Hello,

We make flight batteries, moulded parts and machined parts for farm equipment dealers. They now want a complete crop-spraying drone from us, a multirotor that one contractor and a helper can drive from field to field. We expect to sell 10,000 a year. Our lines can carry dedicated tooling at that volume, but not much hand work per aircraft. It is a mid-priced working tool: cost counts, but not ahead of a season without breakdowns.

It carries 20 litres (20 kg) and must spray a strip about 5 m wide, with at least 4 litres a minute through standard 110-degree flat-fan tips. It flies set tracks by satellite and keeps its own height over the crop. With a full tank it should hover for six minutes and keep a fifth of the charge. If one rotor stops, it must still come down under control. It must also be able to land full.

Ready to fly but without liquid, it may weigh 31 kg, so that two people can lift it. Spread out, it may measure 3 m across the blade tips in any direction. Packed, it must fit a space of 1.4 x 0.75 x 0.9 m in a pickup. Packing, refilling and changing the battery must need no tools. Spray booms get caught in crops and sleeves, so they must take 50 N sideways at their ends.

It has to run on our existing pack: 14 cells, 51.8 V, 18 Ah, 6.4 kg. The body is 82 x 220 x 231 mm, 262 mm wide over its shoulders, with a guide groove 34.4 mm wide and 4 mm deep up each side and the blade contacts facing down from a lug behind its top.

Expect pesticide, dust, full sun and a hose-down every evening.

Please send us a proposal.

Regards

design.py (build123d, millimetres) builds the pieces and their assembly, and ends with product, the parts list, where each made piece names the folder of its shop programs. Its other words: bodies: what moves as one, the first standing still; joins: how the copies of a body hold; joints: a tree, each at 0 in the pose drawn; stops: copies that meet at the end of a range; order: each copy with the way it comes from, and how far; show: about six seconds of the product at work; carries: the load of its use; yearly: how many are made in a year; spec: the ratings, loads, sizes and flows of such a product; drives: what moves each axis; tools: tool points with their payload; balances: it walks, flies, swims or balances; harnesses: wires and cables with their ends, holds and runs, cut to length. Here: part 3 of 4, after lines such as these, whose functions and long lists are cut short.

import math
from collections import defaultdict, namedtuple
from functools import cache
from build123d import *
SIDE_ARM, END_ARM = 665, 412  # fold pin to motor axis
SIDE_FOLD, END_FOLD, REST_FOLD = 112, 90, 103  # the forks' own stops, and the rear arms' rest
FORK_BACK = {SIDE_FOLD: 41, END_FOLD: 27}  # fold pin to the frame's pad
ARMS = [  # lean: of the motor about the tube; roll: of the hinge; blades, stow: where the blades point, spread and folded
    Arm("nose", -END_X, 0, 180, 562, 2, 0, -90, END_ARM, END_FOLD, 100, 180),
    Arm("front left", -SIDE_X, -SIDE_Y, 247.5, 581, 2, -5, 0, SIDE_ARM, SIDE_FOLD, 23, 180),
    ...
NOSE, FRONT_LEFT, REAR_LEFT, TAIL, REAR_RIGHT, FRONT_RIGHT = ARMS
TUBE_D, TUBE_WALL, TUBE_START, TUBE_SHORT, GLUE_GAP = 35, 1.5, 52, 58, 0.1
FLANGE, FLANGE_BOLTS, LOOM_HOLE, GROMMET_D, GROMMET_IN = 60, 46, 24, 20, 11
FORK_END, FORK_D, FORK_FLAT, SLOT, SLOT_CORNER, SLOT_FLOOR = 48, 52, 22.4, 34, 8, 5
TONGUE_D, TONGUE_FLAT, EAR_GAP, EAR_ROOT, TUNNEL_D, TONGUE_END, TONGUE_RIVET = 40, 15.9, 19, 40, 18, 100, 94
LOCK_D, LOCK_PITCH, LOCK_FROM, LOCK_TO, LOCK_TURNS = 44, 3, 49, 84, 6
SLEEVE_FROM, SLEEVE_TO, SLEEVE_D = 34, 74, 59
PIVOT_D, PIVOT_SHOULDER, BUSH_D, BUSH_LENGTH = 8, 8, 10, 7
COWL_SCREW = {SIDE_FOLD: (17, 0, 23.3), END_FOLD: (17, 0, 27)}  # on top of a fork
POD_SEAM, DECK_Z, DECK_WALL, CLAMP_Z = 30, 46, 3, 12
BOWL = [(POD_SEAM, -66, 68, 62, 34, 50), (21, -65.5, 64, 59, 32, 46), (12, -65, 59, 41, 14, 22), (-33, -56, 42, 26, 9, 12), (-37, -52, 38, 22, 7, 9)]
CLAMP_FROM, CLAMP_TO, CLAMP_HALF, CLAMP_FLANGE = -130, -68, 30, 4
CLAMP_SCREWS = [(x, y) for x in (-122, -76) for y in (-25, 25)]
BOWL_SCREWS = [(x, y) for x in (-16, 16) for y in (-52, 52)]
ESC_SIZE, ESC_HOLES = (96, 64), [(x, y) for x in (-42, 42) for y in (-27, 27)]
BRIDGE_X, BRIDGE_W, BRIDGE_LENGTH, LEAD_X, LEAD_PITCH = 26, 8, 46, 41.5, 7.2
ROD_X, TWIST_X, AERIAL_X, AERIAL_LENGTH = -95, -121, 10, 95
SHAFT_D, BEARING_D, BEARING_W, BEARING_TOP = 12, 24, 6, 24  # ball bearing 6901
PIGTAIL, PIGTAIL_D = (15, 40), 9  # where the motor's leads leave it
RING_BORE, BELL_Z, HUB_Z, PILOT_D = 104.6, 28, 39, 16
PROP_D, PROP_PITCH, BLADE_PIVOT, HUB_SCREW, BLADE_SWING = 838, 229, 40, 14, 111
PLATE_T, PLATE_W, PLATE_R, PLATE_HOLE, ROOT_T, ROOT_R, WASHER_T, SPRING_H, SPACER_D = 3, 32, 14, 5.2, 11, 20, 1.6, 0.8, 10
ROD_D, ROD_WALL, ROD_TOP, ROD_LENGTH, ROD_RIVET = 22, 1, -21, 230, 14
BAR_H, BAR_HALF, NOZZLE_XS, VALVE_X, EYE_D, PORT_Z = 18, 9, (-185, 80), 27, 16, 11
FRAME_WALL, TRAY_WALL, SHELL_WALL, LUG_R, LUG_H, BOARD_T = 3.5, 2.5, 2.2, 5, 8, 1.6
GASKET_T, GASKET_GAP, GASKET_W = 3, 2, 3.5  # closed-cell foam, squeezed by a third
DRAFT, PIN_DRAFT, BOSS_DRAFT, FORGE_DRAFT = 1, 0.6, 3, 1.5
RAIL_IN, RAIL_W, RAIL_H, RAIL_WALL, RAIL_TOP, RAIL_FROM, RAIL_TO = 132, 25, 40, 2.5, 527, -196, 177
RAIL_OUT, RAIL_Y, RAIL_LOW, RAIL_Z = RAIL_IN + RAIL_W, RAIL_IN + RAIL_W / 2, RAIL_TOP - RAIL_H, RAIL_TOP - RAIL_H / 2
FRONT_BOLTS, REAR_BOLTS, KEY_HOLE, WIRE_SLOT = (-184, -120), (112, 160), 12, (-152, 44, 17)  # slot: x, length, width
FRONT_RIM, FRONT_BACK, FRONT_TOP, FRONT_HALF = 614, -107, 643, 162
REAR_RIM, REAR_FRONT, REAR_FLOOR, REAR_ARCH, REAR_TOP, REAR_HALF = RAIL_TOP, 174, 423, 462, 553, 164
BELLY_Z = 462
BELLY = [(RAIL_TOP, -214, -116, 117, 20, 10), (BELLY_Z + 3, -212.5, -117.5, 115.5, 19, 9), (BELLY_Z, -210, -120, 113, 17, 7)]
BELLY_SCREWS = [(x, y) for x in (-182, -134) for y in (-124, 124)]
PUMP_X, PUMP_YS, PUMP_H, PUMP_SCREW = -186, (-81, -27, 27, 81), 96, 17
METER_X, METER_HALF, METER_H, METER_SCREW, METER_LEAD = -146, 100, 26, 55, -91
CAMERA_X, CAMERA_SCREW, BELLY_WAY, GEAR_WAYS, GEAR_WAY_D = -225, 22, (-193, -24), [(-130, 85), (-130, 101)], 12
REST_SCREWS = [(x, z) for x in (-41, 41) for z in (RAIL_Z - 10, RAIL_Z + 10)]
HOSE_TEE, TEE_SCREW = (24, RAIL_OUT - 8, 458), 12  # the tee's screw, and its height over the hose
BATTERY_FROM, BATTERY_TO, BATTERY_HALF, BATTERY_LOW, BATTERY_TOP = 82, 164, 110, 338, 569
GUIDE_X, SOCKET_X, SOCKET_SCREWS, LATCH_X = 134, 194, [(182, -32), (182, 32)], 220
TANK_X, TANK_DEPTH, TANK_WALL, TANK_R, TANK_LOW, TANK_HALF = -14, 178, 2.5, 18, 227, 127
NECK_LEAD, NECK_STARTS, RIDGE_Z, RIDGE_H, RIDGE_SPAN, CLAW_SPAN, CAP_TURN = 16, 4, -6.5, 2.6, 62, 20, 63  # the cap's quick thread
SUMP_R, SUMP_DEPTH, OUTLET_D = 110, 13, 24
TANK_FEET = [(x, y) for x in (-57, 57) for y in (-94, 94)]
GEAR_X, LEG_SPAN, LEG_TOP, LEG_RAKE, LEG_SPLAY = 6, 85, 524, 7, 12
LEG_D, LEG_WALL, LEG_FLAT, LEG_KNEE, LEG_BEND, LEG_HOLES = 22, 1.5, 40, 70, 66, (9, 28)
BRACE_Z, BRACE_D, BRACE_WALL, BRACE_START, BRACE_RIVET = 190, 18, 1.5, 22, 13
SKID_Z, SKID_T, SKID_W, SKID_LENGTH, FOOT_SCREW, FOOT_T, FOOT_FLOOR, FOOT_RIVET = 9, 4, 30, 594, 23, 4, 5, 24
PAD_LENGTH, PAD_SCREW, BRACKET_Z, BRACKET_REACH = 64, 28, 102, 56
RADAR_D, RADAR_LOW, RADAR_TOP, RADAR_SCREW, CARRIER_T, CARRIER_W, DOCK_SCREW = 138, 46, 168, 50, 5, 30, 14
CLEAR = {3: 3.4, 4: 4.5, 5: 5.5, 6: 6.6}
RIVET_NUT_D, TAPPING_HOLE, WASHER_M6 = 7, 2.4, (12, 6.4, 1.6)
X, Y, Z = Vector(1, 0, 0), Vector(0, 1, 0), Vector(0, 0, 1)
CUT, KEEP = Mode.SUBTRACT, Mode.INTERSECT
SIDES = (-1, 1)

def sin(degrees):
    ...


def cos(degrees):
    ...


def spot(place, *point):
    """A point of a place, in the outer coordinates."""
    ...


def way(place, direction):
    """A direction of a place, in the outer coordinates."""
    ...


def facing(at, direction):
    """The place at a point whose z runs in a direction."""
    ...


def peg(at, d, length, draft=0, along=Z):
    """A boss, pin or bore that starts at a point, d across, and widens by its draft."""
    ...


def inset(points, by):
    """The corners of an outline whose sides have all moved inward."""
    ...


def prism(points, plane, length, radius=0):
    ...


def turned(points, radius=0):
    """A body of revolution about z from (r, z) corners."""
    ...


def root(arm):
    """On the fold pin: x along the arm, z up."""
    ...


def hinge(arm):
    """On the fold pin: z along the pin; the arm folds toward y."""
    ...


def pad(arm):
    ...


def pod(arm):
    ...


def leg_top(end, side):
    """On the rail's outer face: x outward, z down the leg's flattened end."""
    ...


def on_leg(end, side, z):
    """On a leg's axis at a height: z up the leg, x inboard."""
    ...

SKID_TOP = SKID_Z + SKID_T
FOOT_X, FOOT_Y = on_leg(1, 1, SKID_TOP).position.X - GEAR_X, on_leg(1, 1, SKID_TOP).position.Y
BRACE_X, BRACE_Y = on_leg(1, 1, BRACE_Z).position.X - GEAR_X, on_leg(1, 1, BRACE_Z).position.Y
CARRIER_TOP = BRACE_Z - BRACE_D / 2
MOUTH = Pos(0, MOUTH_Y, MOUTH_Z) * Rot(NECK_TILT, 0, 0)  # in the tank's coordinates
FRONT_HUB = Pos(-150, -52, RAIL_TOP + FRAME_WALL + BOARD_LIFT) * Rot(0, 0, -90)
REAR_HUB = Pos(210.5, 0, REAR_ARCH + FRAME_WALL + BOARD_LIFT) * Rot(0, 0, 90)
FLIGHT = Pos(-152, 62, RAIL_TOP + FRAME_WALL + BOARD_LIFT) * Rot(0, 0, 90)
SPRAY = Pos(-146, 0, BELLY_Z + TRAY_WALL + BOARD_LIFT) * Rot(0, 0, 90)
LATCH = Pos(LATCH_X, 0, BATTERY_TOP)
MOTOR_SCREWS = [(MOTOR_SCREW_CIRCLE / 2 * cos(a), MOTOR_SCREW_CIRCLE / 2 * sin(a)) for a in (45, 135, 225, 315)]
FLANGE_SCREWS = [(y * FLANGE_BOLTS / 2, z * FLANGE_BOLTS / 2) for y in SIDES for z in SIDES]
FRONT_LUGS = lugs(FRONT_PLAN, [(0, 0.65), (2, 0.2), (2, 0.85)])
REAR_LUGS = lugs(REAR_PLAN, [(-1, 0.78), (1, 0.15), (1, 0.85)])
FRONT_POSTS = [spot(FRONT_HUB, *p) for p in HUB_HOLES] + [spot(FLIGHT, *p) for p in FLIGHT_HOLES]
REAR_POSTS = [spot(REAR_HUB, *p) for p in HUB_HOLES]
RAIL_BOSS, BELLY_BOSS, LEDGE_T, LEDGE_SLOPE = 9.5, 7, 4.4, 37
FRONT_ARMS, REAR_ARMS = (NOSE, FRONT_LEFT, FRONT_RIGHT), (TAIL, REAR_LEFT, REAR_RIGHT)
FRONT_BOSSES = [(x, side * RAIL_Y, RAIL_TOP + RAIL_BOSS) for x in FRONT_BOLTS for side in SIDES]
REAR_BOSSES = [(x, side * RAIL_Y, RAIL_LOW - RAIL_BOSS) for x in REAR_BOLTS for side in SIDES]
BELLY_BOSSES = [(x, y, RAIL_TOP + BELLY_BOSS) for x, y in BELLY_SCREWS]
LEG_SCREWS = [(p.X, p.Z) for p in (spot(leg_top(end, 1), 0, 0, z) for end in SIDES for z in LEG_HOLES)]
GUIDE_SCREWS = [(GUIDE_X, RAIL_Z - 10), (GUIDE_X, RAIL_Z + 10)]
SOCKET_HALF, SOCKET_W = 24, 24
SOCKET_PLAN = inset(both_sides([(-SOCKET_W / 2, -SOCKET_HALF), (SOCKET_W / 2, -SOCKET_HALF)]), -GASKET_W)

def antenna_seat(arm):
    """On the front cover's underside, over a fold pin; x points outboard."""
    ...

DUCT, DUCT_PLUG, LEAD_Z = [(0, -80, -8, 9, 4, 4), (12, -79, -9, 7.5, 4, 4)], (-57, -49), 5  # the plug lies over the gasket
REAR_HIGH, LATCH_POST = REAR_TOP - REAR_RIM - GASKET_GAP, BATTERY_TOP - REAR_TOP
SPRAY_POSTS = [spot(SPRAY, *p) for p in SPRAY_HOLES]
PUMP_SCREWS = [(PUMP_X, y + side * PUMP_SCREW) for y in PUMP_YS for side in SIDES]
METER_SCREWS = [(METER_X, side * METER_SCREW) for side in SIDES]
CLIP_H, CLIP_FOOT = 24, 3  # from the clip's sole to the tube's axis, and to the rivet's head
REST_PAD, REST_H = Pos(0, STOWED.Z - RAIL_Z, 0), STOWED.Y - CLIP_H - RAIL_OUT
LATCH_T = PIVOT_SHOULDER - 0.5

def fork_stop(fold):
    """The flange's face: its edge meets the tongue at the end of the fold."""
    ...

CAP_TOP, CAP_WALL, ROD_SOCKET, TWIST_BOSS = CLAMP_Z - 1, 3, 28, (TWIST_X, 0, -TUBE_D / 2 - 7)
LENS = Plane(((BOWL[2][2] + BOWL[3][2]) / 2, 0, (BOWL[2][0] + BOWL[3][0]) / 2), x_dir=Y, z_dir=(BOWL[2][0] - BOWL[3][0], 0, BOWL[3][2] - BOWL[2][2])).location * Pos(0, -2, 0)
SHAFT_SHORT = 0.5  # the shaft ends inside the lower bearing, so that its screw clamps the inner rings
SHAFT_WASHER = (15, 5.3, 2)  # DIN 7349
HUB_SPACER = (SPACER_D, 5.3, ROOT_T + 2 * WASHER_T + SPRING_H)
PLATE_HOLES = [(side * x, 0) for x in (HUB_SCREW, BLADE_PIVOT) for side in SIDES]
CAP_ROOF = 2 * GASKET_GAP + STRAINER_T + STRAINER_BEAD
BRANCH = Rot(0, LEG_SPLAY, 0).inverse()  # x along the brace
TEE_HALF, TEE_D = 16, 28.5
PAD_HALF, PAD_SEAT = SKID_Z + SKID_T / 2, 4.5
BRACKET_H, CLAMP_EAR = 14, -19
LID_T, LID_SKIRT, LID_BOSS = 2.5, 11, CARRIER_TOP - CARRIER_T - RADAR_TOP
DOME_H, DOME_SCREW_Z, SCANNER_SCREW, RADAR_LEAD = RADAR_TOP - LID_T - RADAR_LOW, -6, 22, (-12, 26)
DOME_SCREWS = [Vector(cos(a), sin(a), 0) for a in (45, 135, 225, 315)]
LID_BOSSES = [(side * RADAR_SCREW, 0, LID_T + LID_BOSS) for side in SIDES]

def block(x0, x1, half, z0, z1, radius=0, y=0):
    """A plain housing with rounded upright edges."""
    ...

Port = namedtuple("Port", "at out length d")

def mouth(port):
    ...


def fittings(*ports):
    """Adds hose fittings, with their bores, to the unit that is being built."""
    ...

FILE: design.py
@cache
def make_radio_antenna():
    return turned([(0, 9), (4, 9), (4, 0), (7, 0), (7, -10), (5, -16), (4, 6 - AERIAL_LENGTH), (4.8, 4 - AERIAL_LENGTH), (4, -AERIAL_LENGTH), (0, -AERIAL_LENGTH)])


@cache
def make_satellite_antenna():
    return turned([(0, -1.5), (24, -1.5), (24, 0), (20.5, 0), (20.5, 2), (14, 2), (14, 9), (9, 9), (8.5, 56), (0, 56)])


NOZZLE_PORT = Port((0, 0, PORT_Z), X, 17, 10)


@cache
def make_nozzle_body():
    """Holds the anti-drip valve; its stem passes through an eye of the crossbar."""
    with BuildPart() as body:
        add(turned([(0, 19), (7, 19), (9, 17), (9, 4), (12, 3), (12, 0), (EYE_D / 2, 0), (EYE_D / 2, -BAR_H - 9), (2.5, -BAR_H - 9), (2.5, 14), (0, 14)]))
        fittings(NOZZLE_PORT)
    return body.part


@cache
def make_nozzle_cap(d):
    """A winged cap that carries the flat-fan tip."""
    r = d / 2
    with BuildPart() as cap:
        add(turned([(EYE_D / 2, 0), (r - 4, 0), (r - 2, -3), (r - 2, -12), (r - 5, -16), (5, -17), (4, -22), (0.5, -22), (0.5, -19), (2.5, -17), (2.5, -10), (EYE_D / 2, -10)]))
        with PolarLocations(r - 3, 6):
            add(peg((0, 0, -12), 6, 9))
        with Locations((0, 0, -22)):
            Box(10, 1.2, 3, mode=CUT)
    return cap.part


VALVE_IN = Port((0, 0, PORT_Z), Z, 24, 10)
VALVE_OUTS = [Port((0, 0, PORT_Z), (cos(115), sin(115), 0), 17, 10), Port((0, 0, PORT_Z), X, 15, 10)]


@cache
def make_bleed_valve():
    with BuildPart() as valve:
        add(turned([(0, 20), (8, 20), (10, 18), (10, 3), (12, 3), (12, 0), (EYE_D / 2, 0), (EYE_D / 2, -BAR_H - 9), (0, -BAR_H - 9)]))
        fittings(VALVE_IN, *VALVE_OUTS)
    return valve.part


@cache
def make_bleed_knob():
    with BuildPart() as knob:
        add(turned([(EYE_D / 2, 0), (13.5, 0), (13.5, -19), (12, -21), (0, -21), (0, -10), (EYE_D / 2, -10)]))
        with PolarLocations(14.5, 10):
            Cylinder(2, 50, mode=CUT)
    return knob.part


LEG_NOZZLE_PORT, LEG_NOZZLE_H = Port((0, 0, -20), X, 26, 10), 56

@cache
def make_leg_nozzle():
    with BuildPart() as body:
        add(turned([(0, 10), (4, 10), (4, 0), (10, 0), (10, -6), (8, -8), (8, -34), (10, -36), (10, -LEG_NOZZLE_H), (EYE_D / 2, -LEG_NOZZLE_H),
                    (EYE_D / 2, -LEG_NOZZLE_H - 9), (0, -LEG_NOZZLE_H - 9)]))
        add(facing((0, 0, -38), (1, 0, -0.45)) * turned([(0, 0), (7, 0), (7, 24), (12, 25), (12, 38), (10, 40), (0, 40)]))  # anti-drip valve
        fittings(LEG_NOZZLE_PORT)
        add(peg((0, 0, -18), 5.2, 60, 0, -Z), mode=CUT)
    return body.part


TEE_PORTS = [Port((0, 0, 0), out, 19, 12) for out in (-X, X, -Z)]


@cache
def make_hose_tee():
    with BuildPart() as tee:
        Box(15, 16, 15)
        add(block(-5, 5, 8, 7, 17))
        fittings(*TEE_PORTS)
        add(peg((0, -8, TEE_SCREW), 4, 16, 0, Y), mode=CUT)
    return tee.part


PUMP_OUT = Port((METER_X - PUMP_X, 0, -84), Z, 20, 12)
PUMP_PITCH = PUMP_YS[1] - PUMP_YS[0]
SUCTION_PORT = Port((0, 0, -14), (1, 0, -1.6), 22, 15)


@cache
def make_pump():
    """Hangs by its flange: motor, crankcase, and the head with diaphragm and valves."""
    with BuildPart() as pump:
        add([block(-22, 22, 24, -8, 0, 8), peg((0, 0, 0), 42, 50, 0, -Z), block(-24, 24, 24, -70, -46, 7), block(-25, 25, 25, -PUMP_H, -71, 7), block(-23, 23, 23, -72, -69, 7)])
        add([peg((0, 0, z), 46, 2.5) for z in range(-40, -10, 6)])
        add([peg((x * 18, y * 18, -PUMP_H), 6, 2.5, 0, -Z) for x in SIDES for y in SIDES])
        add(block(20, PUMP_OUT.at[0] + 7, 7, -91, -77, 2))
        fittings(PUMP_OUT, Port((0, 0, -84), -Z, 22, 12))
        add([peg((0, 0, -10), 25, 34, 0, -Z), peg((0, 0, -5), 6.06, 63, 0, -Z), peg((0, 0, -52), 32, 13, 0, -Z)], mode=CUT)
        add([peg((0, 0, -75), 38, 13, 0, -Z), peg((0, 0, -84), 5.5, PUMP_OUT.at[0] + 2, 0, X)], mode=CUT)
        add([peg((0, side * PUMP_SCREW, 0), 4, 8, 0, -Z) for side in SIDES] + [peg((0, 0, -58), 2, 30, 0, X)], mode=CUT)
    return pump.part


@cache
def make_pump_rotor():
    with BuildPart() as rotor:
        add([peg((0, 0, -5.1), 6, 62.8, 0, -Z), peg((0, 0, -12), 24, 30, 0, -Z), peg((1.5, 0, -55), 22, 7, 0, -Z)])
    return rotor.part


@cache
def make_suction_tee():
    with BuildPart() as tee:
        add([peg((0, side * PUMP_PITCH / 2, 0), 19, 22, 0, -Z) for side in SIDES] + [peg((0, -PUMP_PITCH / 2, -14), 15.5, PUMP_PITCH, 0, Y)])
        fittings(SUCTION_PORT)
        add([peg((0, side * PUMP_PITCH / 2, 0), 12, 19, 0, -Z) for side in SIDES] + [peg((0, -PUMP_PITCH / 2, -14.5), 8.5, PUMP_PITCH, 0, Y)], mode=CUT)
    return tee.part


METER_INS = [Port((0, y, -METER_H / 2), -Z, METER_H / 2 + 9, 12) for y in PUMP_YS]
METER_OUTS = {(end, side): Port((end * 5.5, side * (METER_HALF - 8), -METER_H / 2), (min(end, 0) * 0.5, side, 0), 20, 10) for end in SIDES for side in SIDES}


@cache
def make_flow_meter():
    with BuildPart() as meter:
        add(block(-11, 11, METER_HALF, -METER_H, 0, 3))
        fittings(*METER_INS, *METER_OUTS.values())
        add([peg((0, side * METER_SCREW, 0), 4, 8, 0, -Z) for side in SIDES], mode=CUT)
    return meter.part


DOCK_H, SPIGOT_D = 24, 18
DOCK_PORTS = {side: Port((0, 0, 10), (-1, side * 0.62, 0.2), 36, 15) for side in SIDES}
DOCK_LEAD = (0, -26, 16)


@cache
def make_dock():
    """Opens the tank's valve as the tank drops in, and senses its float."""
    with BuildPart() as dock:
        add([peg((0, 0, 0), 38, DOCK_H), block(-7, 7, 6, 8, 24, 2, DOCK_LEAD[1] + 6)])
        fittings(*DOCK_PORTS.values())
        add(turned([(0, 5), (SPIGOT_D / 2 + 0.1, 5), (SPIGOT_D / 2 + 0.1, DOCK_H - 3), (SPIGOT_D / 2 + 3, DOCK_H), (0, DOCK_H)]), mode=CUT)
        add([peg((side * DOCK_SCREW, 0, 0), 4, 6.5) for side in SIDES], mode=CUT)
    return dock.part


@cache
def make_outlet_valve():
    """z from the lowest point of the sump, against which its dished flange is welded."""
    dish = [(r, SUMP_R - math.sqrt(SUMP_R**2 - r**2) - 0.02) for r in (OUTLET_D / 2 - 0.1, 17, 22)]
    return turned([(6, 12), (OUTLET_D / 2 - 0.1, 12), *dish, (22, -3), (17, -5), (SPIGOT_D / 2, -5), (SPIGOT_D / 2, -20), (SPIGOT_D / 2 - 1, -21), (6, -21)])


@cache
def make_vent():
    return turned([(1, 5), (3, 5), (6, 2), (6, 0), (3.2, 0), (3.2, -3), (3.8, -3), (2.8, -5), (1, -5)])


@cache
def make_camera():
    with BuildPart() as camera:
        add(block(-9, 9, 36, -28, 0, 4))
        add([peg((-9, y, -15), d, 3, -10, -X) for y, d in ((-24, 15), (0, 19), (24, 15))])
        add([peg((-12, y, -15), d, 1.5, -30, X) for y, d in ((-24, 11), (0, 13), (24, 11))], mode=CUT)
        add([peg((0, side * CAMERA_SCREW, 0), 4, 7, 0, -Z) for side in SIDES], mode=CUT)
    return camera.part


@cache
def make_tracker():
    with BuildPart() as tracker:
        Box(30, 38, 78, align=(Align.MAX, Align.CENTER, Align.MAX))
        fillet([edge for edge in tracker.edges() if edge.center().X < -1], 7)
    return tracker.part


BLADE_YS, CONTACT_DEPTH = (-16, -8, 8, 16), 13


@cache
def make_battery():
    head = [(-RAIL_IN + 1, RAIL_TOP), (RAIL_IN - 1, RAIL_TOP), (RAIL_IN - 1, RAIL_TOP + 12), (55, BATTERY_TOP), (-55, BATTERY_TOP), (-RAIL_IN + 1, RAIL_TOP + 12)]
    grip = [(-62, BATTERY_TOP - 8), (62, BATTERY_TOP - 8), (52, BATTERY_TOP + 24), (-52, BATTERY_TOP + 24)]
    with BuildPart() as battery:
        add(block(BATTERY_FROM, BATTERY_TO, BATTERY_HALF, BATTERY_LOW, RAIL_TOP, 6))
        for side in SIDES:
            add([block(x, x + 4, 2, BATTERY_LOW + 16, RAIL_LOW, 0, side * BATTERY_HALF) for x in (90, 98, 106)], mode=CUT)
            add(block(GUIDE_X - 17.2, GUIDE_X + 17.2, 4, BATTERY_LOW, RAIL_TOP, 0, side * BATTERY_HALF), mode=CUT)
            add([block(x, x + 11, 16, BATTERY_LOW - 12, BATTERY_LOW, 4, side * (BATTERY_HALF - 17)) for x in (BATTERY_FROM + 1, BATTERY_TO - 12)])
        add(prism(head, Plane.YZ.offset(BATTERY_FROM), BATTERY_TO - BATTERY_FROM, [0, 0, 6, 20, 20, 6]))
        add(prism(grip, Plane.YZ.offset(128), 20, [0, 0, 12, 12]))
        add(prism(inset(grip, 8), Plane.YZ.offset(128), 20, [0, 0, 5, 5]), mode=CUT)
        add(block(BATTERY_TO - 10, SOCKET_X + 14, 30, REAR_TOP + 0.3, BATTERY_TOP - 0.2, 5))
        add([block(SOCKET_X - 7, SOCKET_X + 7, 1, REAR_TOP - CONTACT_DEPTH, REAR_TOP + 1, 0, y) for y in BLADE_YS])
    return battery.part


SOCKET_LEAD_Z, SOCKET_FLANGE = 12, REAR_HIGH - SHELL_WALL


@cache
def make_battery_socket():
    high = REAR_TOP - REAR_RIM
    with BuildPart() as socket:
        add([block(-SOCKET_W / 2, SOCKET_W / 2, SOCKET_HALF, 0, high, 3), block(-16, -8, 36, 0, 3, 3), prism(SOCKET_PLAN, Plane.XY.offset(SOCKET_FLANGE - 2), 2, 6.5)])
        add([block(-7.2, 7.2, 1, high - CONTACT_DEPTH - 1, high, 0, y) for y in BLADE_YS], mode=CUT)
        add([peg((x - SOCKET_X, y, 0), CLEAR[3], 3) for x, y in SOCKET_SCREWS], mode=CUT)
    return socket.part


@cache
def make_scanner_motor():
    with BuildPart() as motor:
        add([turned([(0, 0), (35, 0), (35, -8), (27, -8), (27, -24), (6.03, -24), (6.03, -8), (0, -8)]), peg((*RADAR_LEAD, 0), 9.9, 7)])
        add([peg((0, side * SCANNER_SCREW, 0), 4, 7, 0, -Z) for side in SIDES], mode=CUT)
    return motor.part


@cache
def make_scanner_head():
    with BuildPart() as head:
        add([turned([(0, -8.1), (6, -8.1), (6, -25), (28, -25), (28, -30), (0, -30)]), block(-52, 52, 7, -106, -30, 3)])
        add([block(x - 4, x + 4, 0.5, -98, -40, 0, 7) for x in range(-42, 43, 14)])
    return head.part


# ================================================================ where each copy goes, in the order of assembly
PLACES, BODIES, JOINS, ORDER = defaultdict(list), defaultdict(list, frame=[]), [], []
JOINTS, STOPS, DRIVES = [], [], []


def fit(steps, name, places, body="frame", come=Z, travel=110, joins=()):
    """Places copies of a piece and adds their steps. come: the side they come from, in their own coordinates. Gives the last copy's name."""
    for k, place in enumerate(places if isinstance(places, list) else [places]):
        PLACES[name].append(place)
        copy, side = f"{name}-{len(PLACES[name])}", [round(v, 5) for v in way(place, come)]
        BODIES[body].append(copy)
        JOINS.extend([copy, other, how] for other, how in joins)
        if k and steps[-1]["from"] == side:
            steps[-1]["put"].append(copy)
        else:
            steps.append({"put": [copy], "from": side, "travel": travel})
    return copy


def together(steps):
    """The last two steps are the parts of one bought unit."""
    steps[-2]["put"] += steps[-1]["put"]
    steps.pop()


def by_way_of(steps, *moves):
    """The last step takes several moves, given from its place outward."""
    steps[-1] = {"put": steps[-1]["put"], "path": list(moves)}


def mount(steps, name, group, side, travel=150):
    """Puts in what was built aside."""
    steps += [{"group": name, "steps": group}, {"put": ["@" + name], "from": side, "travel": travel}]


def joint(name, kind, on, place, axis=Z, **more):
    JOINTS.append({"name": name, "type": kind, "on": on, "moves": name, "at": place.position, "axis": way(place, axis), **more})


def rivet(steps, place, outside, bore, body="frame"):
    """Along the z of a place on a tube's axis, through a socket and the tube's wall."""
    grip = round(outside / 2 - math.sqrt((bore / 2) ** 2 - 3.5**2) + 0.04, 1)
    fit(steps, f"Rivet 4x{grip}", place * Pos(0, 0, outside / 2), body, travel=30)


def inserts(steps, host, size, places, body="frame"):
    fit(steps, f"Insert M{size}", places, body, joins=[(host, "press")])


FLIP = Rot(180, 0, 0)


def prepare_frame(name, arms, lugs, rim):
    """A frame with its cover's inserts, its grommets and nut plates."""
    steps = []
    frame = fit(steps, name, Pos())
    inserts(steps, frame, 3, [Pos(x, y, rim + GASKET_GAP) for x, y in lugs])
    for arm in arms:
        fit(steps, "Loom grommet", pad(arm) * Pos(-GROMMET_IN, 0, 0) * Rot(0, -90, 0), come=-Z, joins=[(frame, "press")])
        fit(steps, "Nut plate", pad(arm) * Pos(-FRAME_WALL, 0, 0) * Rot(0, -90, 0), come=-X, joins=[(frame, "glue")])  # it stays when an arm is changed
    return steps


def rail_bolts(tops, up):
    """From inside the rail through its wall and a solid boss of the frame."""
    fit(ORDER, "Button screw M6x22", [facing(Vector(top) - up * (RAIL_BOSS + RAIL_WALL), -up) for top in tops])
    fit(ORDER, "Washer M6", [facing(top, up) for top in tops])
    fit(ORDER, "Lock nut M6", [facing(Vector(top) + up * WASHER_M6[2], up) for top in tops])


def build_frame():
    ORDER.extend(prepare_frame("Front frame", FRONT_ARMS, FRONT_LUGS, FRONT_RIM))
    inserts(ORDER, "Front frame-1", 4, [Pos(top) for top in BELLY_BOSSES])
    for side, name in zip(SIDES, ("Left rail", "Right rail")):
        steps = []
        rail = fit(steps, name, Pos(0, side * RAIL_Y, RAIL_Z))
        nuts = [facing((x, side * RAIL_OUT, z), Y * -side) for x, z in LEG_SCREWS + REST_SCREWS] + [facing((x, side * RAIL_IN, z), Y * side) for x, z in GUIDE_SCREWS]
        fit(steps, "Rivet nut", nuts, come=-Z, travel=20, joins=[(rail, "crimp")])
        fit(steps, "Rail plug", Pos(RAIL_FROM, side * RAIL_Y, RAIL_Z), come=-X, travel=20, joins=[(rail, "press")])
        fit(steps, "Battery guide", Plane((GUIDE_X, side * RAIL_IN, RAIL_Z), x_dir=X * side, z_dir=Y * -side).location)
        fit(steps, "Button screw M5x12", [facing((x, side * (RAIL_IN - 3), z), Y * -side) for x, z in GUIDE_SCREWS])
        rest, face = [], Plane((0, side * RAIL_OUT, RAIL_Z), x_dir=X * -side, z_dir=Y * side).location
        fit(rest, "Arm rest", face)
        fit(rest, "Tube clip", face * REST_PAD * Pos(0, 0, REST_H))
        fit(rest, f"Rivet 4x{CLIP_FOOT + TRAY_WALL}", face * REST_PAD * Pos(0, 0, REST_H + CLIP_FOOT))
        mount(steps, name.lower() + " rest", rest, Y * side)
        fit(steps, "Button screw M5x12", [facing((x, side * (RAIL_OUT + 3), z), Y * side) for x, z in REST_SCREWS])
        fit(steps, "Hose tee", Pos(HOSE_TEE[0], side * HOSE_TEE[1], HOSE_TEE[2] - TEE_SCREW), come=Y * -side)
        fit(steps, "Button screw M4x14", facing((HOSE_TEE[0], side * (RAIL_OUT + 3), HOSE_TEE[2]), Y * side))
        mount(ORDER, name.lower(), steps, -Z)
    rail_bolts(FRONT_BOSSES, Z)
    mount(ORDER, "rear unit", prepare_frame("Rear frame", REAR_ARMS, REAR_LUGS, REAR_RIM), -Z)  # a bead of sealant in its notches is left out
    rail_bolts(REAR_BOSSES, -Z)
    for side, rail in zip(SIDES, ("Left rail-1", "Right rail-1")):
        fit(ORDER, "Blanking plug", [Pos(x, side * RAIL_Y, RAIL_TOP) for x in REAR_BOLTS], travel=20, joins=[(rail, "press")])
    fit(ORDER, "Camera", Pos(CAMERA_X, 0, RAIL_TOP), come=-Z)
    fit(ORDER, "Button screw M4x10", [Pos(CAMERA_X, side * CAMERA_SCREW, RAIL_TOP + FRAME_WALL) for side in SIDES])
    fit(ORDER, "Distribution board", [FRONT_HUB, REAR_HUB])
    fit(ORDER, "Flight controller", FLIGHT)
    fit(ORDER, "Tapping screw 2.9x8", [Pos(post + Z * BOARD_T) for post in FRONT_POSTS + REAR_POSTS])
    fit(ORDER, "Battery socket", Pos(SOCKET_X, 0, REAR_RIM))
    fit(ORDER, "Tapping screw 2.9x13", [Pos(x, y, REAR_RIM + 3) for x, y in SOCKET_SCREWS])


def build_landing_gear():
    for end, name in zip(SIDES, ("front", "rear")):
        trestle = []
        brace = fit(trestle, "Brace", Pos(GEAR_X + end * BRACE_X, 0, BRACE_Z) * Rot(0, 0, 90 - 90 * end))
        fit(trestle, "Rivet nut", Pos(GEAR_X + end * BRACE_X, 0, CARRIER_TOP), come=-Z, travel=20, joins=[(brace, "crimp")])
        for side in SIDES:
            steps, knee, ankle = [], on_leg(end, side, BRACE_Z), on_leg(end, side, SKID_TOP)
            leg = fit(steps, "Leg", leg_top(end, side))
            fit(steps, "Brace tee", knee, come=-Z, travel=220, joins=[(leg, "glue"), (brace, "glue")])
            fit(steps, "Foot A" if end * side > 0 else "Foot B", ankle, come=-Z, joins=[(leg, "glue")])
            rivet(steps, knee * Rot(0, -90, 0), TEE_D, LEG_D - 2 * LEG_WALL)
            rivet(steps, ankle * Pos(0, 0, FOOT_RIVET) * Rot(0, -90, 0), TEE_D, LEG_D - 2 * LEG_WALL)
            if end > 0:  # the collar goes on before the foot
                collar, rest = on_leg(end, side, BRACKET_Z), steps[2:]
                del steps[2:]
                fit(steps, "Nozzle bracket", collar, come=-Z, joins=[(leg, "clamp")])
                fit(steps, "Button screw M4x16", collar * Pos(CLAMP_EAR, 5.15, BRACKET_H / 2) * Rot(-90, 0, 0), travel=30)
                fit(steps, "Lock nut M4", collar * Pos(CLAMP_EAR, -5.15, BRACKET_H / 2) * Rot(90, 0, 30), travel=30)
                fit(steps, "Leg nozzle", collar * Pos(BRACKET_REACH, 0, 0), come=-Z)
                fit(steps, "Thin nut M8", collar * Pos(BRACKET_REACH, 0, 3), travel=30)
                fit(steps, "Leg nozzle cap", collar * Pos(BRACKET_REACH, 0, -LEG_NOZZLE_H), come=-Z)
                steps += rest
            mount(trestle, leg.lower(), steps, Y * side)
            fit(trestle, "Rivet 3x18", knee * BRANCH * Pos(BRACE_START + BRACE_RIVET, BRACE_D / 2, 0) * Rot(-90, 0, 0), travel=40)
        mount(ORDER, name + " trestle", trestle, -Z)
        fit(ORDER, "Button screw M5x12", [leg_top(end, side) * Pos(2 * LEG_WALL, 0, z) * Rot(0, 90, 0) for side in SIDES for z in LEG_HOLES])
    for side in SIDES:
        skid = Pos(GEAR_X, side * FOOT_Y, SKID_Z)
        fit(ORDER, "Skid", skid, come=-Z)
        bolts = [skid * Pos(end * FOOT_X + k * FOOT_SCREW, 0, 0) for end in SIDES for k in SIDES]
        pads = [skid * Pos(end * SKID_LENGTH / 2, 0, SKID_T / 2) * Rot(0, 0, 90 + 90 * end) for end in SIDES]
        fit(ORDER, "Skid pad", pads, come=-X)
        fit(ORDER, "Button screw M4x14", [bolt * FLIP for bolt in bolts] + [shoe * Pos(PAD_SCREW, 0, -PAD_SEAT) * FLIP for shoe in pads])
        fit(ORDER, "Lock nut M4", [bolt * Pos(0, 0, SKID_T + FOOT_T) * Rot(0, 0, 30) for bolt in bolts] + [shoe * Pos(PAD_SCREW, 0, PAD_SEAT) for shoe in pads], travel=20)
    steps, lid, carrier = [], Pos(GEAR_X, 0, RADAR_TOP - LID_T), Pos(GEAR_X, 0, CARRIER_TOP - CARRIER_T)
    inserts(steps, fit(steps, "Radar lid", lid), 5, [lid * Pos(top) for top in LID_BOSSES])
    fit(steps, "Scanner motor", lid, come=-Z)
    fit(steps, "Scanner head", lid, "radar", come=-Z)
    together(steps)
    fit(steps, "Button screw M4x8", [lid * Pos(0, side * SCANNER_SCREW, LID_T) for side in SIDES])
    fit(steps, "Radar dome", lid, come=-Z, travel=140, joins=[("Radar lid-1", "glue")])  # a bead of sealant; the screws hold it
    fit(steps, "Tapping screw 2.9x8", [lid * facing(out * (RADAR_D / 2 - 0.08) + Z * DOME_SCREW_Z, out) for out in DOME_SCREWS], travel=30)
    joint("radar", "hinge", "frame", lid)
    DRIVES.append({"joint": "radar", "by": ["Scanner motor-1", "Scanner head-1"], "rated": 0.05, "peak": 0.12, "speed": 5400})
    fit(ORDER, "Carrier", carrier, come=-Z, travel=200)
    fit(ORDER, "Cap screw M5x16", [carrier * Pos(end * BRACE_X, 0, 0) * FLIP for end in SIDES])
    fit(ORDER, "Tank dock", Pos(TANK_X, 0, CARRIER_TOP))
    fit(ORDER, "Button screw M4x10", [Pos(TANK_X + side * DOCK_SCREW, 0, CARRIER_TOP - CARRIER_T) * FLIP for side in SIDES])
    mount(ORDER, "radar unit", steps, -Z, 200)
    fit(ORDER, "Button screw M5x12", [Pos(GEAR_X + side * RADAR_SCREW, 0, CARRIER_TOP) for side in SIDES])


def build_belly():
    steps, floor = [], BELLY_Z + TRAY_WALL
    fit(steps, "Belly", Pos())
    fit(steps, "Belly grommet", [Pos(x, y, BELLY_Z) * FLIP for x, y in GEAR_WAYS], travel=20, joins=[("Belly-1", "press")])
    fit(steps, "Flow meter", Pos(METER_X, 0, BELLY_Z), come=-Z)
    for k, y in enumerate(PUMP_YS, 1):
        parts = [fit(steps, name, Pos(PUMP_X, y, BELLY_Z), body, -Z) for name, body in (("Pump", "frame"), ("Pump rotor", f"pump {k}"))]
        together(steps)
        joint(f"pump {k}", "hinge", "frame", Pos(PUMP_X, y, BELLY_Z))
        DRIVES.append({"joint": f"pump {k}", "by": parts, "rated": 0.12, "peak": 0.25, "speed": 18000})
    for k in (0, 2):  # push-in fittings, whose collets and O-rings grip the pumps' stems
        fit(steps, "Suction tee", Pos(PUMP_X, PUMP_YS[k] + PUMP_PITCH / 2, BELLY_Z - PUMP_H), come=-Z, joins=[(f"Pump-{k + n}", "press") for n in (1, 2)])
    fit(steps, "Button screw M4x8", [Pos(x, y, floor) for x, y in PUMP_SCREWS + METER_SCREWS])
    fit(steps, "Spray board", SPRAY)
    fit(steps, "Tapping screw 2.9x8", [Pos(post + Z * BOARD_T) for post in SPRAY_POSTS])
    (z0, x0, *_), (z1, x1, *_) = BELLY[:2]
    wall = Plane((x0, -77, z0), x_dir=(z0 - z1, 0, x1 - x0), z_dir=(x0 - x1, 0, z0 - z1)).location
    fit(steps, "Tracker", wall * Pos(0, 0, -34), come=-X, joins=[("Belly-1", "glue")])
    mount(ORDER, "belly unit", steps, -Z)
    by_way_of(ORDER, Z * -60, X * -200)
    fit(ORDER, "Cap screw M4x10", [Pos(x, y, RAIL_TOP - 3) * FLIP for x, y in BELLY_SCREWS])


def build_motor(arm, deck):
    fixed, turning, steps, rotor = arm.name + " arm", arm.name + " rotor", [], []
    base = fit(steps, "Motor base", deck, fixed)
    bell = fit(rotor, "Motor bell", hub(arm), turning)
    shaft = fit(rotor, "Motor shaft", deck * Pos(0, 0, SHAFT_SHORT), turning, joins=[(bell, "press")])
    ring = fit(rotor, "Magnet ring", deck, turning, -Z, joins=[(bell, "glue")])
    for z in (BEARING_TOP - BEARING_W, 0):
        fit(steps, "Bearing outer ring", deck * Pos(0, 0, z), fixed, -Z, joins=[(base, "press")])
        fit(steps, "Bearing inner ring", deck * Pos(0, 0, z), turning, -Z, joins=[(shaft, "press")])
        together(steps)
        if z:
            fit(steps, "Bearing spacer", deck * Pos(0, 0, BEARING_W), fixed, -Z)
            fit(steps, "Shaft spacer", deck * Pos(0, 0, BEARING_W), turning, -Z)
    stator = fit(steps, "Motor stator", deck, fixed, joins=[(base, "glue")])
    mount(steps, arm.name + " bell", rotor, way(deck, Z))
    fit(steps, "Shaft washer", deck * FLIP, turning)
    fit(steps, "Button screw M5x10", deck * FLIP * Pos(0, 0, SHAFT_WASHER[2]), turning, joins=[(shaft, "glue")])  # strong thread locker
    joint(turning, "hinge", fixed, deck)
    DRIVES.append({"joint": turning, "by": [stator, ring], "rated": 3.3, "peak": 5.4, "speed": 20400})  # 0.127 N m/A, with 26 and 42 A in the winding
    return steps


def hub(arm):
    """On the deck, x along the blades."""
    return pod(arm) * Pos(0, 0, DECK_Z) * Rot(0, 0, arm.blades - arm.heading)


def crossbar(arm):
    return pod(arm) * Pos(ROD_X, 0, ROD_TOP - ROD_LENGTH)


def build_clamp(arm):
    """The lower half of a pod's clamp; on a side arm it carries the spray boom."""
    body, bar, steps = arm.name + " arm", crossbar(arm), []
    cap = fit(steps, "Boom clamp cap" if arm.length == SIDE_ARM else "Clamp cap", pod(arm), body)
    inserts(steps, cap, 4, pod(arm) * Pos(TWIST_BOSS) * FLIP, body)
    if arm.length == END_ARM:
        return steps
    rod = fit(steps, "Drop rod", bar, body, -Z, joins=[(cap, "glue")])
    fit(steps, "Crossbar", bar, body, -Z, joins=[(rod, "glue")])
    for z in (ROD_RIVET, ROD_LENGTH - ROD_RIVET):
        rivet(steps, bar * Pos(0, 0, z) * Rot(-90, 0, 0), ROD_D + 5.55, ROD_D - 2 * ROD_WALL, body)
    fit(steps, "Nozzle body", [bar * Pos(x, 0, 0) * Rot(0, 0, 180 * (x > 0)) for x in NOZZLE_XS], body)
    fit(steps, "Nozzle cap", [bar * Pos(x, 0, -BAR_H) for x in NOZZLE_XS], body, -Z)
    fit(steps, "Bleed valve", bar * Pos(VALVE_X, 0, 0), body)
    fit(steps, "Bleed knob", bar * Pos(VALVE_X, 0, -BAR_H), body, -Z)
    return steps


def stowed(arm):
    """The joint values that lay an arm's blades together and free its fold."""
    turn = (arm.stow - 90 - arm.blades + arm.heading + 180) % 360 - 180
    return {arm.name + " rotor": turn, arm.name + " blade a": 90, arm.name + " blade b": -90, arm.name + " lock": 360 * LOCK_TURNS}


def fold_angle(arm):
    return REST_FOLD if arm in (REAR_LEFT, REAR_RIGHT) else arm.fold


def before_folding(arm):
    """A front arm folds last: its boom passes where the rear arm stood, its pod where the tail's blades did."""
    first = {FRONT_LEFT: (TAIL, REAR_LEFT), FRONT_RIGHT: (TAIL, REAR_RIGHT)}.get(arm, ())
    return {name: value for other in first for name, value in (*stowed(other).items(), (other.name + " arm", fold_angle(other)))} | stowed(arm)


def tube_name(arm):
    return ("End" if arm.length == END_ARM else "Front" if arm.x < 0 else "Rear") + " arm tube"


def build_arm(arm):
    body, pin, seat, steps, cheeks, head = arm.name + " arm", hinge(arm), pod(arm), [], [], []
    kind, ceiling = "Side" if arm.length == SIDE_ARM else "End", DECK_Z - DECK_WALL
    tongue = fit(steps, "Tongue", pin, body)
    pipe = fit(steps, tube_name(arm), pin, body, X, joins=[(tongue, "glue")])
    fork = fit(cheeks, kind + " fork", pin)
    for half in (pin, pin * FLIP):
        fit(cheeks, "Pivot bush", half * Pos(0, 0, SLOT / 2), joins=[(fork, "press")])
        by_way_of(cheeks, way(half, -Z) * 12, way(pin, Y) * 60)
    mount(steps, arm.name + " fork", cheeks, way(pin, -X))
    fit(steps, "Pivot screw", [half * Pos(0, 0, TONGUE_FLAT + PIVOT_SHOULDER) for half in (pin, pin * FLIP)], body, travel=30)
    sleeve = fit(steps, "Lock sleeve", pin * Pos(SLEEVE_FROM, 0, 0) * Rot(0, 90, 0), arm.name + " lock", travel=arm.length)
    for half in (pin, pin * FLIP):
        rivet(steps, half * Pos(TONGUE_RIVET, 0, 0), TONGUE_D, TUBE_D - 2 * TUBE_WALL, body)
    fit(steps, "Tube grommet", seat * Pos(-TUBE_SHORT - 30, 0, 0) * Rot(0, 90, 0), body, joins=[(pipe, "press")])
    deck = fit(head, "Motor seat", seat, body)
    mount(head, arm.name + " motor", build_motor(arm, seat * Pos(0, 0, DECK_Z)), way(seat, Z))
    fit(head, "Cap screw M4x10", [seat * Pos(x, y, ceiling) * FLIP for x, y in MOTOR_SCREWS], body)
    bridge = fit(head, "Heat bridge", seat * Pos(BRIDGE_X, 0, DECK_Z), body, -Z, joins=[(deck, "glue")])  # pushed home on the motor's base, with thermal paste
    fit(head, "Thermal pad", seat * Pos(BRIDGE_X, 0, POD_SEAM), body, -Z, joins=[(bridge, "glue")])  # it clings by its own tack
    fit(head, "Speed controller", seat * Pos(0, 0, POD_SEAM) * FLIP, body)
    fit(head, "Tapping screw 2.9x8", [seat * Pos(x, y, POD_SEAM - BOARD_T) * FLIP for x, y in ESC_HOLES], body)
    mount(steps, arm.name + " head", head, way(seat, Z))
    mount(steps, arm.name + " clamp", build_clamp(arm), way(seat, -Z))
    fit(steps, "Cap screw M4x16", [seat * Pos(x, y, CLAMP_Z + CLAMP_FLANGE) for x, y in CLAMP_SCREWS], body)
    fit(steps, "Lock nut M4", [seat * Pos(x, y, CAP_TOP - CLAMP_FLANGE) * FLIP for x, y in CLAMP_SCREWS], body, travel=40)
    fit(steps, "Button screw M4x10", seat * Pos(TWIST_BOSS) * FLIP, body, travel=40)
    mount(ORDER, body + " unit", steps, way(pin, X))
    for y, z in FLANGE_SCREWS:
        fit(ORDER, "Cap screw M5x16", pin * Pos(fork_stop(arm.fold), y, z) * Rot(0, 90, 0))
        by_way_of(ORDER, way(pin, X * 18), way(pin, Y * y * 4))
    if cowl := {NOSE: "End cowl", TAIL: "End cowl", REAR_LEFT: "Left cowl", REAR_RIGHT: "Right cowl"}.get(arm):
        fit(ORDER, cowl, root(arm))
        fit(ORDER, "Button screw M4x8", root(arm) * Pos(COWL_SCREW[arm.fold]) * Pos(0, 0, SHELL_WALL))
    JOINTS.insert(-1, {"name": body, "type": "hinge", "on": "frame", "moves": body, "at": pin.position, "axis": way(pin, Z), "range": [0, fold_angle(arm)],
                       "after": before_folding(arm), "holds_by": [sleeve, fork]})
    joint(arm.name + " lock", "screw", body, pin, X, pitch=LOCK_PITCH, range=[0, 360 * LOCK_TURNS])
    rest = [tongue, fork]  # folded, nose and tail hang by their weight; the transport straps of the front arms are left out
    if arm in (REAR_LEFT, REAR_RIGHT):
        rest = [f"Tube clip-{1 + (arm.y > 0)}", pipe]
    STOPS.extend([{"joint": body, "at": 0, "between": [tongue, fork]}, {"joint": body, "at": fold_angle(arm), "between": rest}])


def close_pod(arm):
    body, seat, steps, front = arm.name + " arm", pod(arm), [], arm in (FRONT_LEFT, FRONT_RIGHT)
    cover = fit(steps, "Pod cover", seat, body)
    fit(steps, "Red lens" if front else "Clear lens", seat * LENS, body, joins=[(cover, "glue")])
    if front:
        fit(steps, "Radio antenna", seat * Pos(AERIAL_X, 0, BOWL[-1][0]), body, -Z)
        fit(steps, "Thin nut M8", seat * Pos(AERIAL_X, 0, BOWL[-1][0] + 2), body)
    mount(ORDER, arm.name + " pod cover", steps, way(seat, -Z), 70)
    fit(ORDER, "Tapping screw 2.9x13", [seat * Pos(x, y, POD_SEAM - 3) * FLIP for x, y in BOWL_SCREWS], body)


def build_propeller(arm):
    body, low, steps = arm.name + " rotor", hub(arm) * Pos(0, 0, HUB_Z), []
    top = 2 * PLATE_T + HUB_SPACER[2]
    fit(steps, "Hub plate", low, body)
    fit(steps, "Hub spacer", [low * Pos(x, y, PLATE_T) for x, y in PLATE_HOLES], body)
    pivots = [low * Rot(0, 0, turn) * Pos(BLADE_PIVOT, 0, 0) for turn in (0, 180)]
    for letter, pivot in zip("ab", pivots):
        name, moulding = f"{arm.name} blade {letter}", []
        fit(steps, "Disc spring", pivot * Pos(0, 0, PLATE_T), body)
        washer = fit(steps, "Blade washer", pivot * Pos(0, 0, PLATE_T + SPRING_H), body)
        bush = fit(moulding, "Blade bush", pivot * Pos(0, 0, PLATE_T + SPRING_H + WASHER_T), name)
        blade = fit(moulding, "Blade CW" if ARMS.index(arm) % 2 else "Blade CCW", pivot * Pos(0, 0, (top + SPRING_H) / 2), name, joins=[(bush, "overmould")])
        mount(steps, name + " unit", moulding, way(pivot, Z), 110)
        fit(steps, "Blade washer", pivot * Pos(0, 0, top - PLATE_T - WASHER_T), body)
        joint(name, "hinge", body, pivot, range=[-BLADE_SWING, BLADE_SWING], holds_by=[washer, blade])
    fit(steps, "Hub plate", low * Pos(0, 0, top - PLATE_T), body)
    fit(steps, "Button screw M5x28", [pivot * Pos(0, 0, top) for pivot in pivots], body)
    fit(steps, "Lock nut M5", [pivot * FLIP for pivot in pivots], body)
    mount(ORDER, arm.name + " propeller", steps, way(low, Z), 30)
    fit(ORDER, "Button screw M5x28", [low * Pos(side * HUB_SCREW, 0, top) for side in SIDES], body)

def close_frame():
    """The gaskets keep rain and spray out from above; the bays drain downward, and the boards are lacquered."""
    fit(ORDER, "Socket gasket", Pos(SOCKET_X, 0, REAR_RIM + SOCKET_FLANGE), joins=[("Battery socket-1", "glue")])
    for name, rim, screws in (("Front", FRONT_RIM, FRONT_LUGS), ("Rear", REAR_RIM, REAR_LUGS)):
        steps, lid = [], Pos(0, 0, rim + GASKET_GAP)
        fit(ORDER, name + " gasket", Pos(0, 0, rim), joins=[(name + " frame-1", "glue")])
        cover = fit(steps, name + " cover", lid)
        if name == "Front":
            fit(steps, "Satellite antenna", [lid * antenna_seat(arm) for arm in (FRONT_LEFT, FRONT_RIGHT)], come=-Z, joins=[(cover, "glue")])
            fit(steps, "Duct plug", PLACES["Satellite antenna"], joins=[(cover, "glue")])
            steps[-1] = {"put": steps[-1]["put"], "in_place": "poured"}
        else:
            inserts(steps, cover, 6, LATCH)
        mount(ORDER, name.lower() + " lid", steps, Z)
        fit(ORDER, "Cap screw M3x8", [lid * Pos(x, y, TRAY_WALL) for x, y in screws])


def build_tank():
    steps, basket, lid, tank = [], [], [], Pos(TANK_X, 0, 0)
    neck = tank * MOUTH
    fit(steps, "Tank", tank, "tank")
    feet = [tank * Pos(0, y, TANK_LOW) * Rot(0, 0, 180 * (x < 0)) * Rot(0, -DRAFT, 0) * Pos(abs(x), 0, 0) for x, y in TANK_FEET]
    fit(steps, "Tank foot", feet, "tank", -Z, joins=[("Tank-1", "weld")])
    fit(steps, "Outlet valve", tank * Pos(0, 0, TANK_LOW - SUMP_DEPTH), "tank", -Z, joins=[("Tank-1", "weld")])
    fit(basket, "Strainer", neck * Pos(0, 0, GASKET_GAP), "tank")
    fit(basket, "Cap gasket", neck * Pos(0, 0, GASKET_GAP - GASKET_T), "tank", -Z, joins=[("Strainer-1", "press"), ("Tank-1", "rests")])
    mount(steps, "strainer unit", basket, way(neck, Z))
    fit(lid, "Filler cap", neck, "filler cap")
    fit(lid, "Cap gasket", neck * Pos(0, 0, CAP_ROOF - GASKET_T), "filler cap", -Z, joins=[("Filler cap-1", "press")])
    fit(lid, "Vent valve", neck * Pos(0, 0, CAP_ROOF + 3), "filler cap", joins=[("Filler cap-1", "press")])
    mount(steps, "cap unit", lid, way(neck, Z))
    by_way_of(steps, way(neck, Z) * (NECK_LEAD * CAP_TURN / 360), way(neck, Z) * 60)
    steps[-1] |= {"lead": NECK_LEAD, "at": neck.position}
    mount(ORDER, "tank unit", steps, Z, 520)
    fit(ORDER, "Battery", Pos(), "battery", travel=450)
    fit(ORDER, "Battery latch", LATCH, "battery latch")
    fit(ORDER, "Wave washer", LATCH * Pos(0, 0, LATCH_T))
    fit(ORDER, "Pivot screw", LATCH * Pos(0, 0, PIVOT_SHOULDER))
    joint("battery latch", "hinge", "frame", LATCH, holds_by=["Wave washer-1", "Battery latch-1"])
    joint("tank", "slide", "frame", Pos(TANK_X, 0, RAIL_TOP), range=[0, 460], loose=True)
    joint("filler cap", "screw", "tank", neck, pitch=NECK_LEAD, range=[0, CAP_TURN], comes_out=True)
    # The battery lies on its guides by its weight, under the latch; only a hand lifts it
    joint("battery", "slide", "frame", Pos(GUIDE_X, 0, RAIL_TOP), range=[0, 260], comes_out=True, holds_by="hand", after={"battery latch": 90})


build_frame()
build_belly()
build_landing_gear()
for stage in (build_arm, close_pod):
    for each in ARMS:
        stage(each)
close_frame()
for each in ARMS:
    build_propeller(each)
build_tank()


# ================================================================ wiring and hoses; inside the covers
# Rails:
#   51.8 V, 120 A in the hover: battery, whose own switch and fuse cut all drives -> socket -> two AWG8 pairs -> front and rear distribution board
#   51.8 V, 20 A an arm, 40 A for seconds: XT60 -> arm loom -> speed controller -> three leads -> motor (sensorless, no brake)
#   51.8 V, fused 1 A on each distribution board: two trunks -> flight controller -> 3.3 V, and 12 V 0.5 A for the camera
#   51.8 V, fused 5 A: spray feed -> spray board -> pumps (own drivers, 0.8 A each), 12 V radar (1 A) and flow meter, 3.3 V level sensor
# One CAN bus runs through trunks and looms to the speed controllers, a second to the spray board and the radar.
# Liquid: tank -> dock -> two suction hoses -> four pumps -> flow meter -> arm hoses -> bleed valves -> nozzles.
HARNESSES = []
HOSE_D, SUCTION_D, FRONT_TIE, REAR_TIE, TIE_SPAN = 8, 10, 195, 165, 245
BUS = [("CAN_H", "white", 0.05), ("CAN_L", "blue", 0.05)]


def lead(name, k, at, out, by="lead", **more):
    place = PLACES[name][k - 1]
    return {"on": f"{name}-{k}", "by": by, "at": spot(place, *at), "out": way(place, out).normalized(), **more}


def nipple(name, k, port):
    return lead(name, k, mouth(port), port.out, "fitting")


def plug(board_name, k, ref, **more):
    return {"board": f"{board_name}-{k}", "ref": f"J{ref}", **more}


def hold(how, name, k, at, along):
    place = PLACES[name][k - 1]
    return {how: f"{name}-{k}", "at": spot(place, *at), "along": way(place, along).normalized()}


def harness(name, after, ends, runs, holds=None, covers=None, **contents):
    """A run lists ends and holds, each followed by its free length and the points that lead it to the next."""
    laid = [{"via": run, "cover": covers[k]} if k in (covers or {}) else run for k, run in enumerate(runs)]
    HARNESSES.append({"name": name, "after": after, "ends": ends, "holds": holds or {}, "runs": laid, **contents})


def link(name, after, a, b, *route, cover=None, **contents):
    """A harness without branches; its holds stand in its route."""
    holds, run = {}, ["a"]
    for step in route:
        run.append(f"hold {len(holds) + 1}" if isinstance(step, dict) else step)
        if isinstance(step, dict):
            holds[run[-1]] = step
    harness(name, after, {"a": a, "b": b}, [run + ["b"]], holds, cover and {0: cover}, **contents)


def wires(size, cores, a="a", b="b"):
    return [[net, f"{a}.{pin}", f"{b}.{pin}", f"{size} {colour}", amps] for pin, (net, colour, amps) in enumerate(cores, 1)]


def cable(kind, d, cores=(), a="a", b="b"):
    return {"kind": kind, "d": d, "from": a, "to": b} | ({"cores": [[net, str(pin), str(pin), *rest] for pin, (net, *rest) in enumerate(cores, 1)]} if cores else {})


def supply(net, amps):
    return [(net, "red", amps), ("GND", "black", amps)]


def hose(name, a, b, *route, d=HOSE_D, colour="brown", after="@rear lid"):
    link(name, after, a, b, *route, cables=[cable(f"{colour} PU hose {d}x{d - 3}", d)])


def wire_arm(arm):
    k, seat, pin = ARMS.index(arm) + 1, pod(arm), hinge(arm)
    board_k, socket, power_length, bus_length, inside = {
        NOSE: (1, 3, 115, 115, [(-165, -20, 585), (-195, -4, 568)]),
        FRONT_LEFT: (1, 2, 120, 130, [(-146, -95, 590), (-146, -130, 588)]),
        FRONT_RIGHT: (1, 4, 200, 215, [(-148, 15, 588), (-143, 110, 582)]),
        TAIL: (2, 3, 110, 65, [(206, -22, 514), (193, -16, 517), (187, -8, 505), (200, -1, 495)]),
        REAR_LEFT: (2, 4, 150, 165, [(206, -62, 520), (202, -90, 495), (208, -120, 463)]),
        REAR_RIGHT: (2, 2, 170, 185, [(207, 48, 521), (202, 88, 497), (208, 120, 463)]),
    }[arm]
    ends = {"power": plug("Distribution board", board_k, socket, keyed="arm number"), "bus": plug("Distribution board", board_k, socket + 3, keyed="arm number"),
            "pads": plug("Speed controller", k, 1), "node": plug("Speed controller", k, 3)}
    holds = {"root": hold("by", "Loom grommet", (FRONT_ARMS + REAR_ARMS).index(arm) + 1, (0, 0, 3.5), -Z), "tip": hold("by", "Tube grommet", k, (0, 0, 4), Z)}
    runs = [["root", arm.length + FORK_BACK[arm.fold] - 60, spot(pin, 0, 0, 0), spot(pin, 60, 0, 0), "tip"], ["power", power_length, *inside, "root"],
            ["bus", bus_length, inside[-1], "root"], ["tip", 70, "pads"], ["tip", 80, "node"]]
    if arm == FRONT_RIGHT:  # the longest way across the bay is taped to its back wall
        holds["wall"] = {"by": "tape", "on": "Front frame-1", "at": (FRONT_BACK - FRAME_WALL - 5.5, 65, 588), "along": Y}
        runs[1:3] = [["power", 102, (-141, 12, 588), "wall", 118, (-138, 122, 581), "root"], ["bus", 125, (-145, -5, 592), "wall"]]
    pair = [["VBAT", "power.2", "pads.1", "AWG12 silicone red", 20], ["GND", "power.1", "pads.2", "AWG12 silicone black", 20]]
    aerial = []
    if arm in (FRONT_LEFT, FRONT_RIGHT):
        n = 1 + (arm.y > 0)
        ends |= {"radio": plug("Flight controller", 1, 6 + n, exit=-X, keyed="colour"), "aerial": lead("Radio antenna", n, (0, 0, 9), Z)}
        route = [225, (-182, -20, 556), (-180, -80, 572), inside[-1]] if n == 1 else [85]
        runs += [["radio", *route, "root"], ["tip", 125, spot(seat, -10, 0, -6), "aerial"]]
        aerial = [cable("micro coax", 1.13, a="radio", b="aerial")]
    harness(arm.name + " loom", f"@{arm.name} arm unit", ends, runs, holds, {0: "orange braid", 2: "twisted"}, wires=pair + wires("AWG26 PTFE", BUS, "bus", "node"), cables=aerial)
    link(arm.name + " motor leads", f"Speed controller-{k}", lead("Motor stator", k, (*PIGTAIL, -DECK_WALL), -Z), plug("Speed controller", k, 2), 85, spot(seat, 27, 21, 12),
         wires=wires("AWG14 silicone", [(phase, "black", 22) for phase in "UVW"]))


def wire_frame():
    inside, slot_x = "Battery socket-1", WIRE_SLOT[0]

    def through_rail(side):
        y = side * RAIL_Y
        return [(150, y, RAIL_Z), (slot_x + 45, y, RAIL_Z - 4), (slot_x + 5, y, RAIL_TOP - 6), (slot_x, y - side * 5, RAIL_TOP + 24)]

    sealant = {"by": "glue", "on": "Left rail-1", "at": (RAIL_TO - 6, 3.5 - RAIL_Y, RAIL_Z + 2), "along": -X}
    for name, side, k, route in (("front", -1, 1, [142, (205, -105, 520), (194, -136, 511), sealant, 436, *through_rail(-1), (slot_x, -120, 568)]), ("rear", 1, 2, [81])):
        socket = lead("Battery socket", 1, (0, side * SOCKET_HALF, SOCKET_LEAD_Z), Y * side, row=X * -side, pitch=9)
        link(name + " battery leads", inside, socket, plug("Distribution board", k, 1), *route, wires=wires("AWG8 silicone", supply("VBAT", 62)))
    for name, k, route in (("front", 1, [115, (-124, -12, 566)]), ("rear", 2, [610, (192, 20, 505), (186, 60, 513), (194, 130, 511), *through_rail(1), (-135, 112, 566)])):
        link(name + " trunk", inside, plug("Distribution board", k, 8), plug("Flight controller", 1, k, keyed="either way"), *route, cover="twisted",
             wires=wires("AWG24 PTFE", supply(f"VFLIGHT>VFEED{k}", 0.3) + BUS))
    link("camera lead", inside, lead("Camera", 1, (0, 0, 0), Z), plug("Flight controller", 1, 4), 85, (-205, 20, 556), cover="twisted",
         wires=wires("AWG26 PTFE", supply("+12V", 0.5) + [("USB_DM", "white", 0.02), ("USB_DP", "green", 0.02)]))
    x, y = BELLY_WAY
    link("spray feed", inside, plug("Distribution board", 1, 9), plug("Spray board", 1, 1), 150, (-180, -44, 574), (x, y - 3, RAIL_TOP + 5), (-168, -32, 508),
         wires=wires("AWG20 silicone", supply("VSPRAY", 3.5)[::-1]))
    link("spray bus", inside, plug("Flight controller", 1, 3, keyed="either way"), plug("Spray board", 1, 2, keyed="either way"),
         180, (-160, 10, 556), (-186, -8, 550), (x, y + 4, RAIL_TOP), (-166, -18, 500), cover="twisted",
         wires=wires("AWG26 PTFE", [(f"AUX{net[-2:]}>{net}", *rest) for net, *rest in BUS]))
    for k, name, side, length, points in ((1, "left", -1, 236, [(-120, -90, 600), (-120, -10, 552)]), (2, "right", 1, 146, [(-175, 125, 595), (-165, 126, 555)])):
        potted = {"after": f"Duct plug-{k}"}  # it is potted first, and plugged in with the cover held open
        duct = [39, hold("by", "Duct plug", k, (sum(DUCT_PLUG) / 2, 0, LEAD_Z), -X) | potted, length, spot(PLACES["Duct plug"][k - 1], -72, 0, LEAD_Z)]
        link(name + " satellite lead", "Front gasket-1", lead("Satellite antenna", k, (-14, 0, LEAD_Z), -X) | potted, plug("Flight controller", 1, 4 + k, exit=X * -side, keyed="colour"),
             *duct, *points, cables=[cable("micro coax", 1.13)])


def wire_belly():
    for k, y in enumerate(PUMP_YS, 1):
        link(f"pump {k} lead", "Spray board-1", lead("Pump", k, (0, 0, 0), Z), plug("Spray board", 1, k + 2, keyed="pump number"), 90, (-160, 0.85 * y if abs(y) > 50 else 0.5 * y, 496),
             wires=wires("AWG24 PTFE", supply(f"VPUMP{k}", 0.8) + [(f"SPEED{k}", "blue", 0.01), (f"TACHO{k}", "yellow", 0.01)]))
    link("meter lead", "Spray board-1", lead("Flow meter", 1, (0, METER_LEAD, 0), Z), plug("Spray board", 1, 7), 60, (METER_X, -82, 494),
         wires=wires("AWG26 PTFE", supply("+12V", 0.2) + [("FLOW_TX", "white", 0.01), ("FLOW_RX", "green", 0.01)]))
    ends = {"radar plug": plug("Spray board", 1, 8, fitted_in_place=True), "level plug": plug("Spray board", 1, 9, fitted_in_place=True),
            "radar": lead("Scanner motor", 1, (*RADAR_LEAD, 7), Z, "M5 4", exit=(-1, 1, 0)), "level": lead("Tank dock", 1, DOCK_LEAD, -Y, "M5 3")}
    holds = {name: {"tie": "Leg-2", "at": spot(on_leg(-1, 1, z), LEG_D / 2 + 3.5, 0, 0), "along": way(on_leg(-1, 1, z), -Z)} for name, z in (("hip", 370), ("leg", 300))}
    holds["brace"] = {"tie": "Brace-1", "at": (GEAR_X - BRACE_X + BRACE_D / 2 + 3.5, 140, BRACE_Z), "along": -Y}
    runs = [["hip", 73, "leg", 150, (-106, 190, 215), "brace"], ["brace", 175, (-95, 80, 184), (-50, 62, 184), "radar"], ["brace", 275, (-100, 0, 186), (-60, -60, 186), (-22, -56, 195), "level"]]
    for k, (name, (x, y)) in enumerate(zip(("level", "radar"), GEAR_WAYS), 1):
        holds[name + " grommet"] = hold("by", "Belly grommet", k, (0, 0, -TRAY_WALL / 2), Z)
        runs.append([name + " plug", 85, (x - 7, y - 12, 503), name + " grommet", 135, (x + 2, y + 3, BELLY_Z - 22), (-112, 145, 410), "hip"])
    harness("gear loom", "@radar unit", ends, runs, holds, {0: "braid"},
            cables=[cable("4x0.14 cable", 3.5, supply("+12V_RADAR", 1) + BUS, "radar plug", "radar"),
                    cable("3x0.08 cable", 2.6, supply("+3V3", 0.01) + [("LEVEL", "yellow", 0.01)], "level plug", "level")])


def straight_hose(name, a, b, **more):
    """Too short to bend: it is pushed on beforehand and goes in with its unit"""
    hose(name, a, b, round((a["at"] - b["at"]).length), **more)
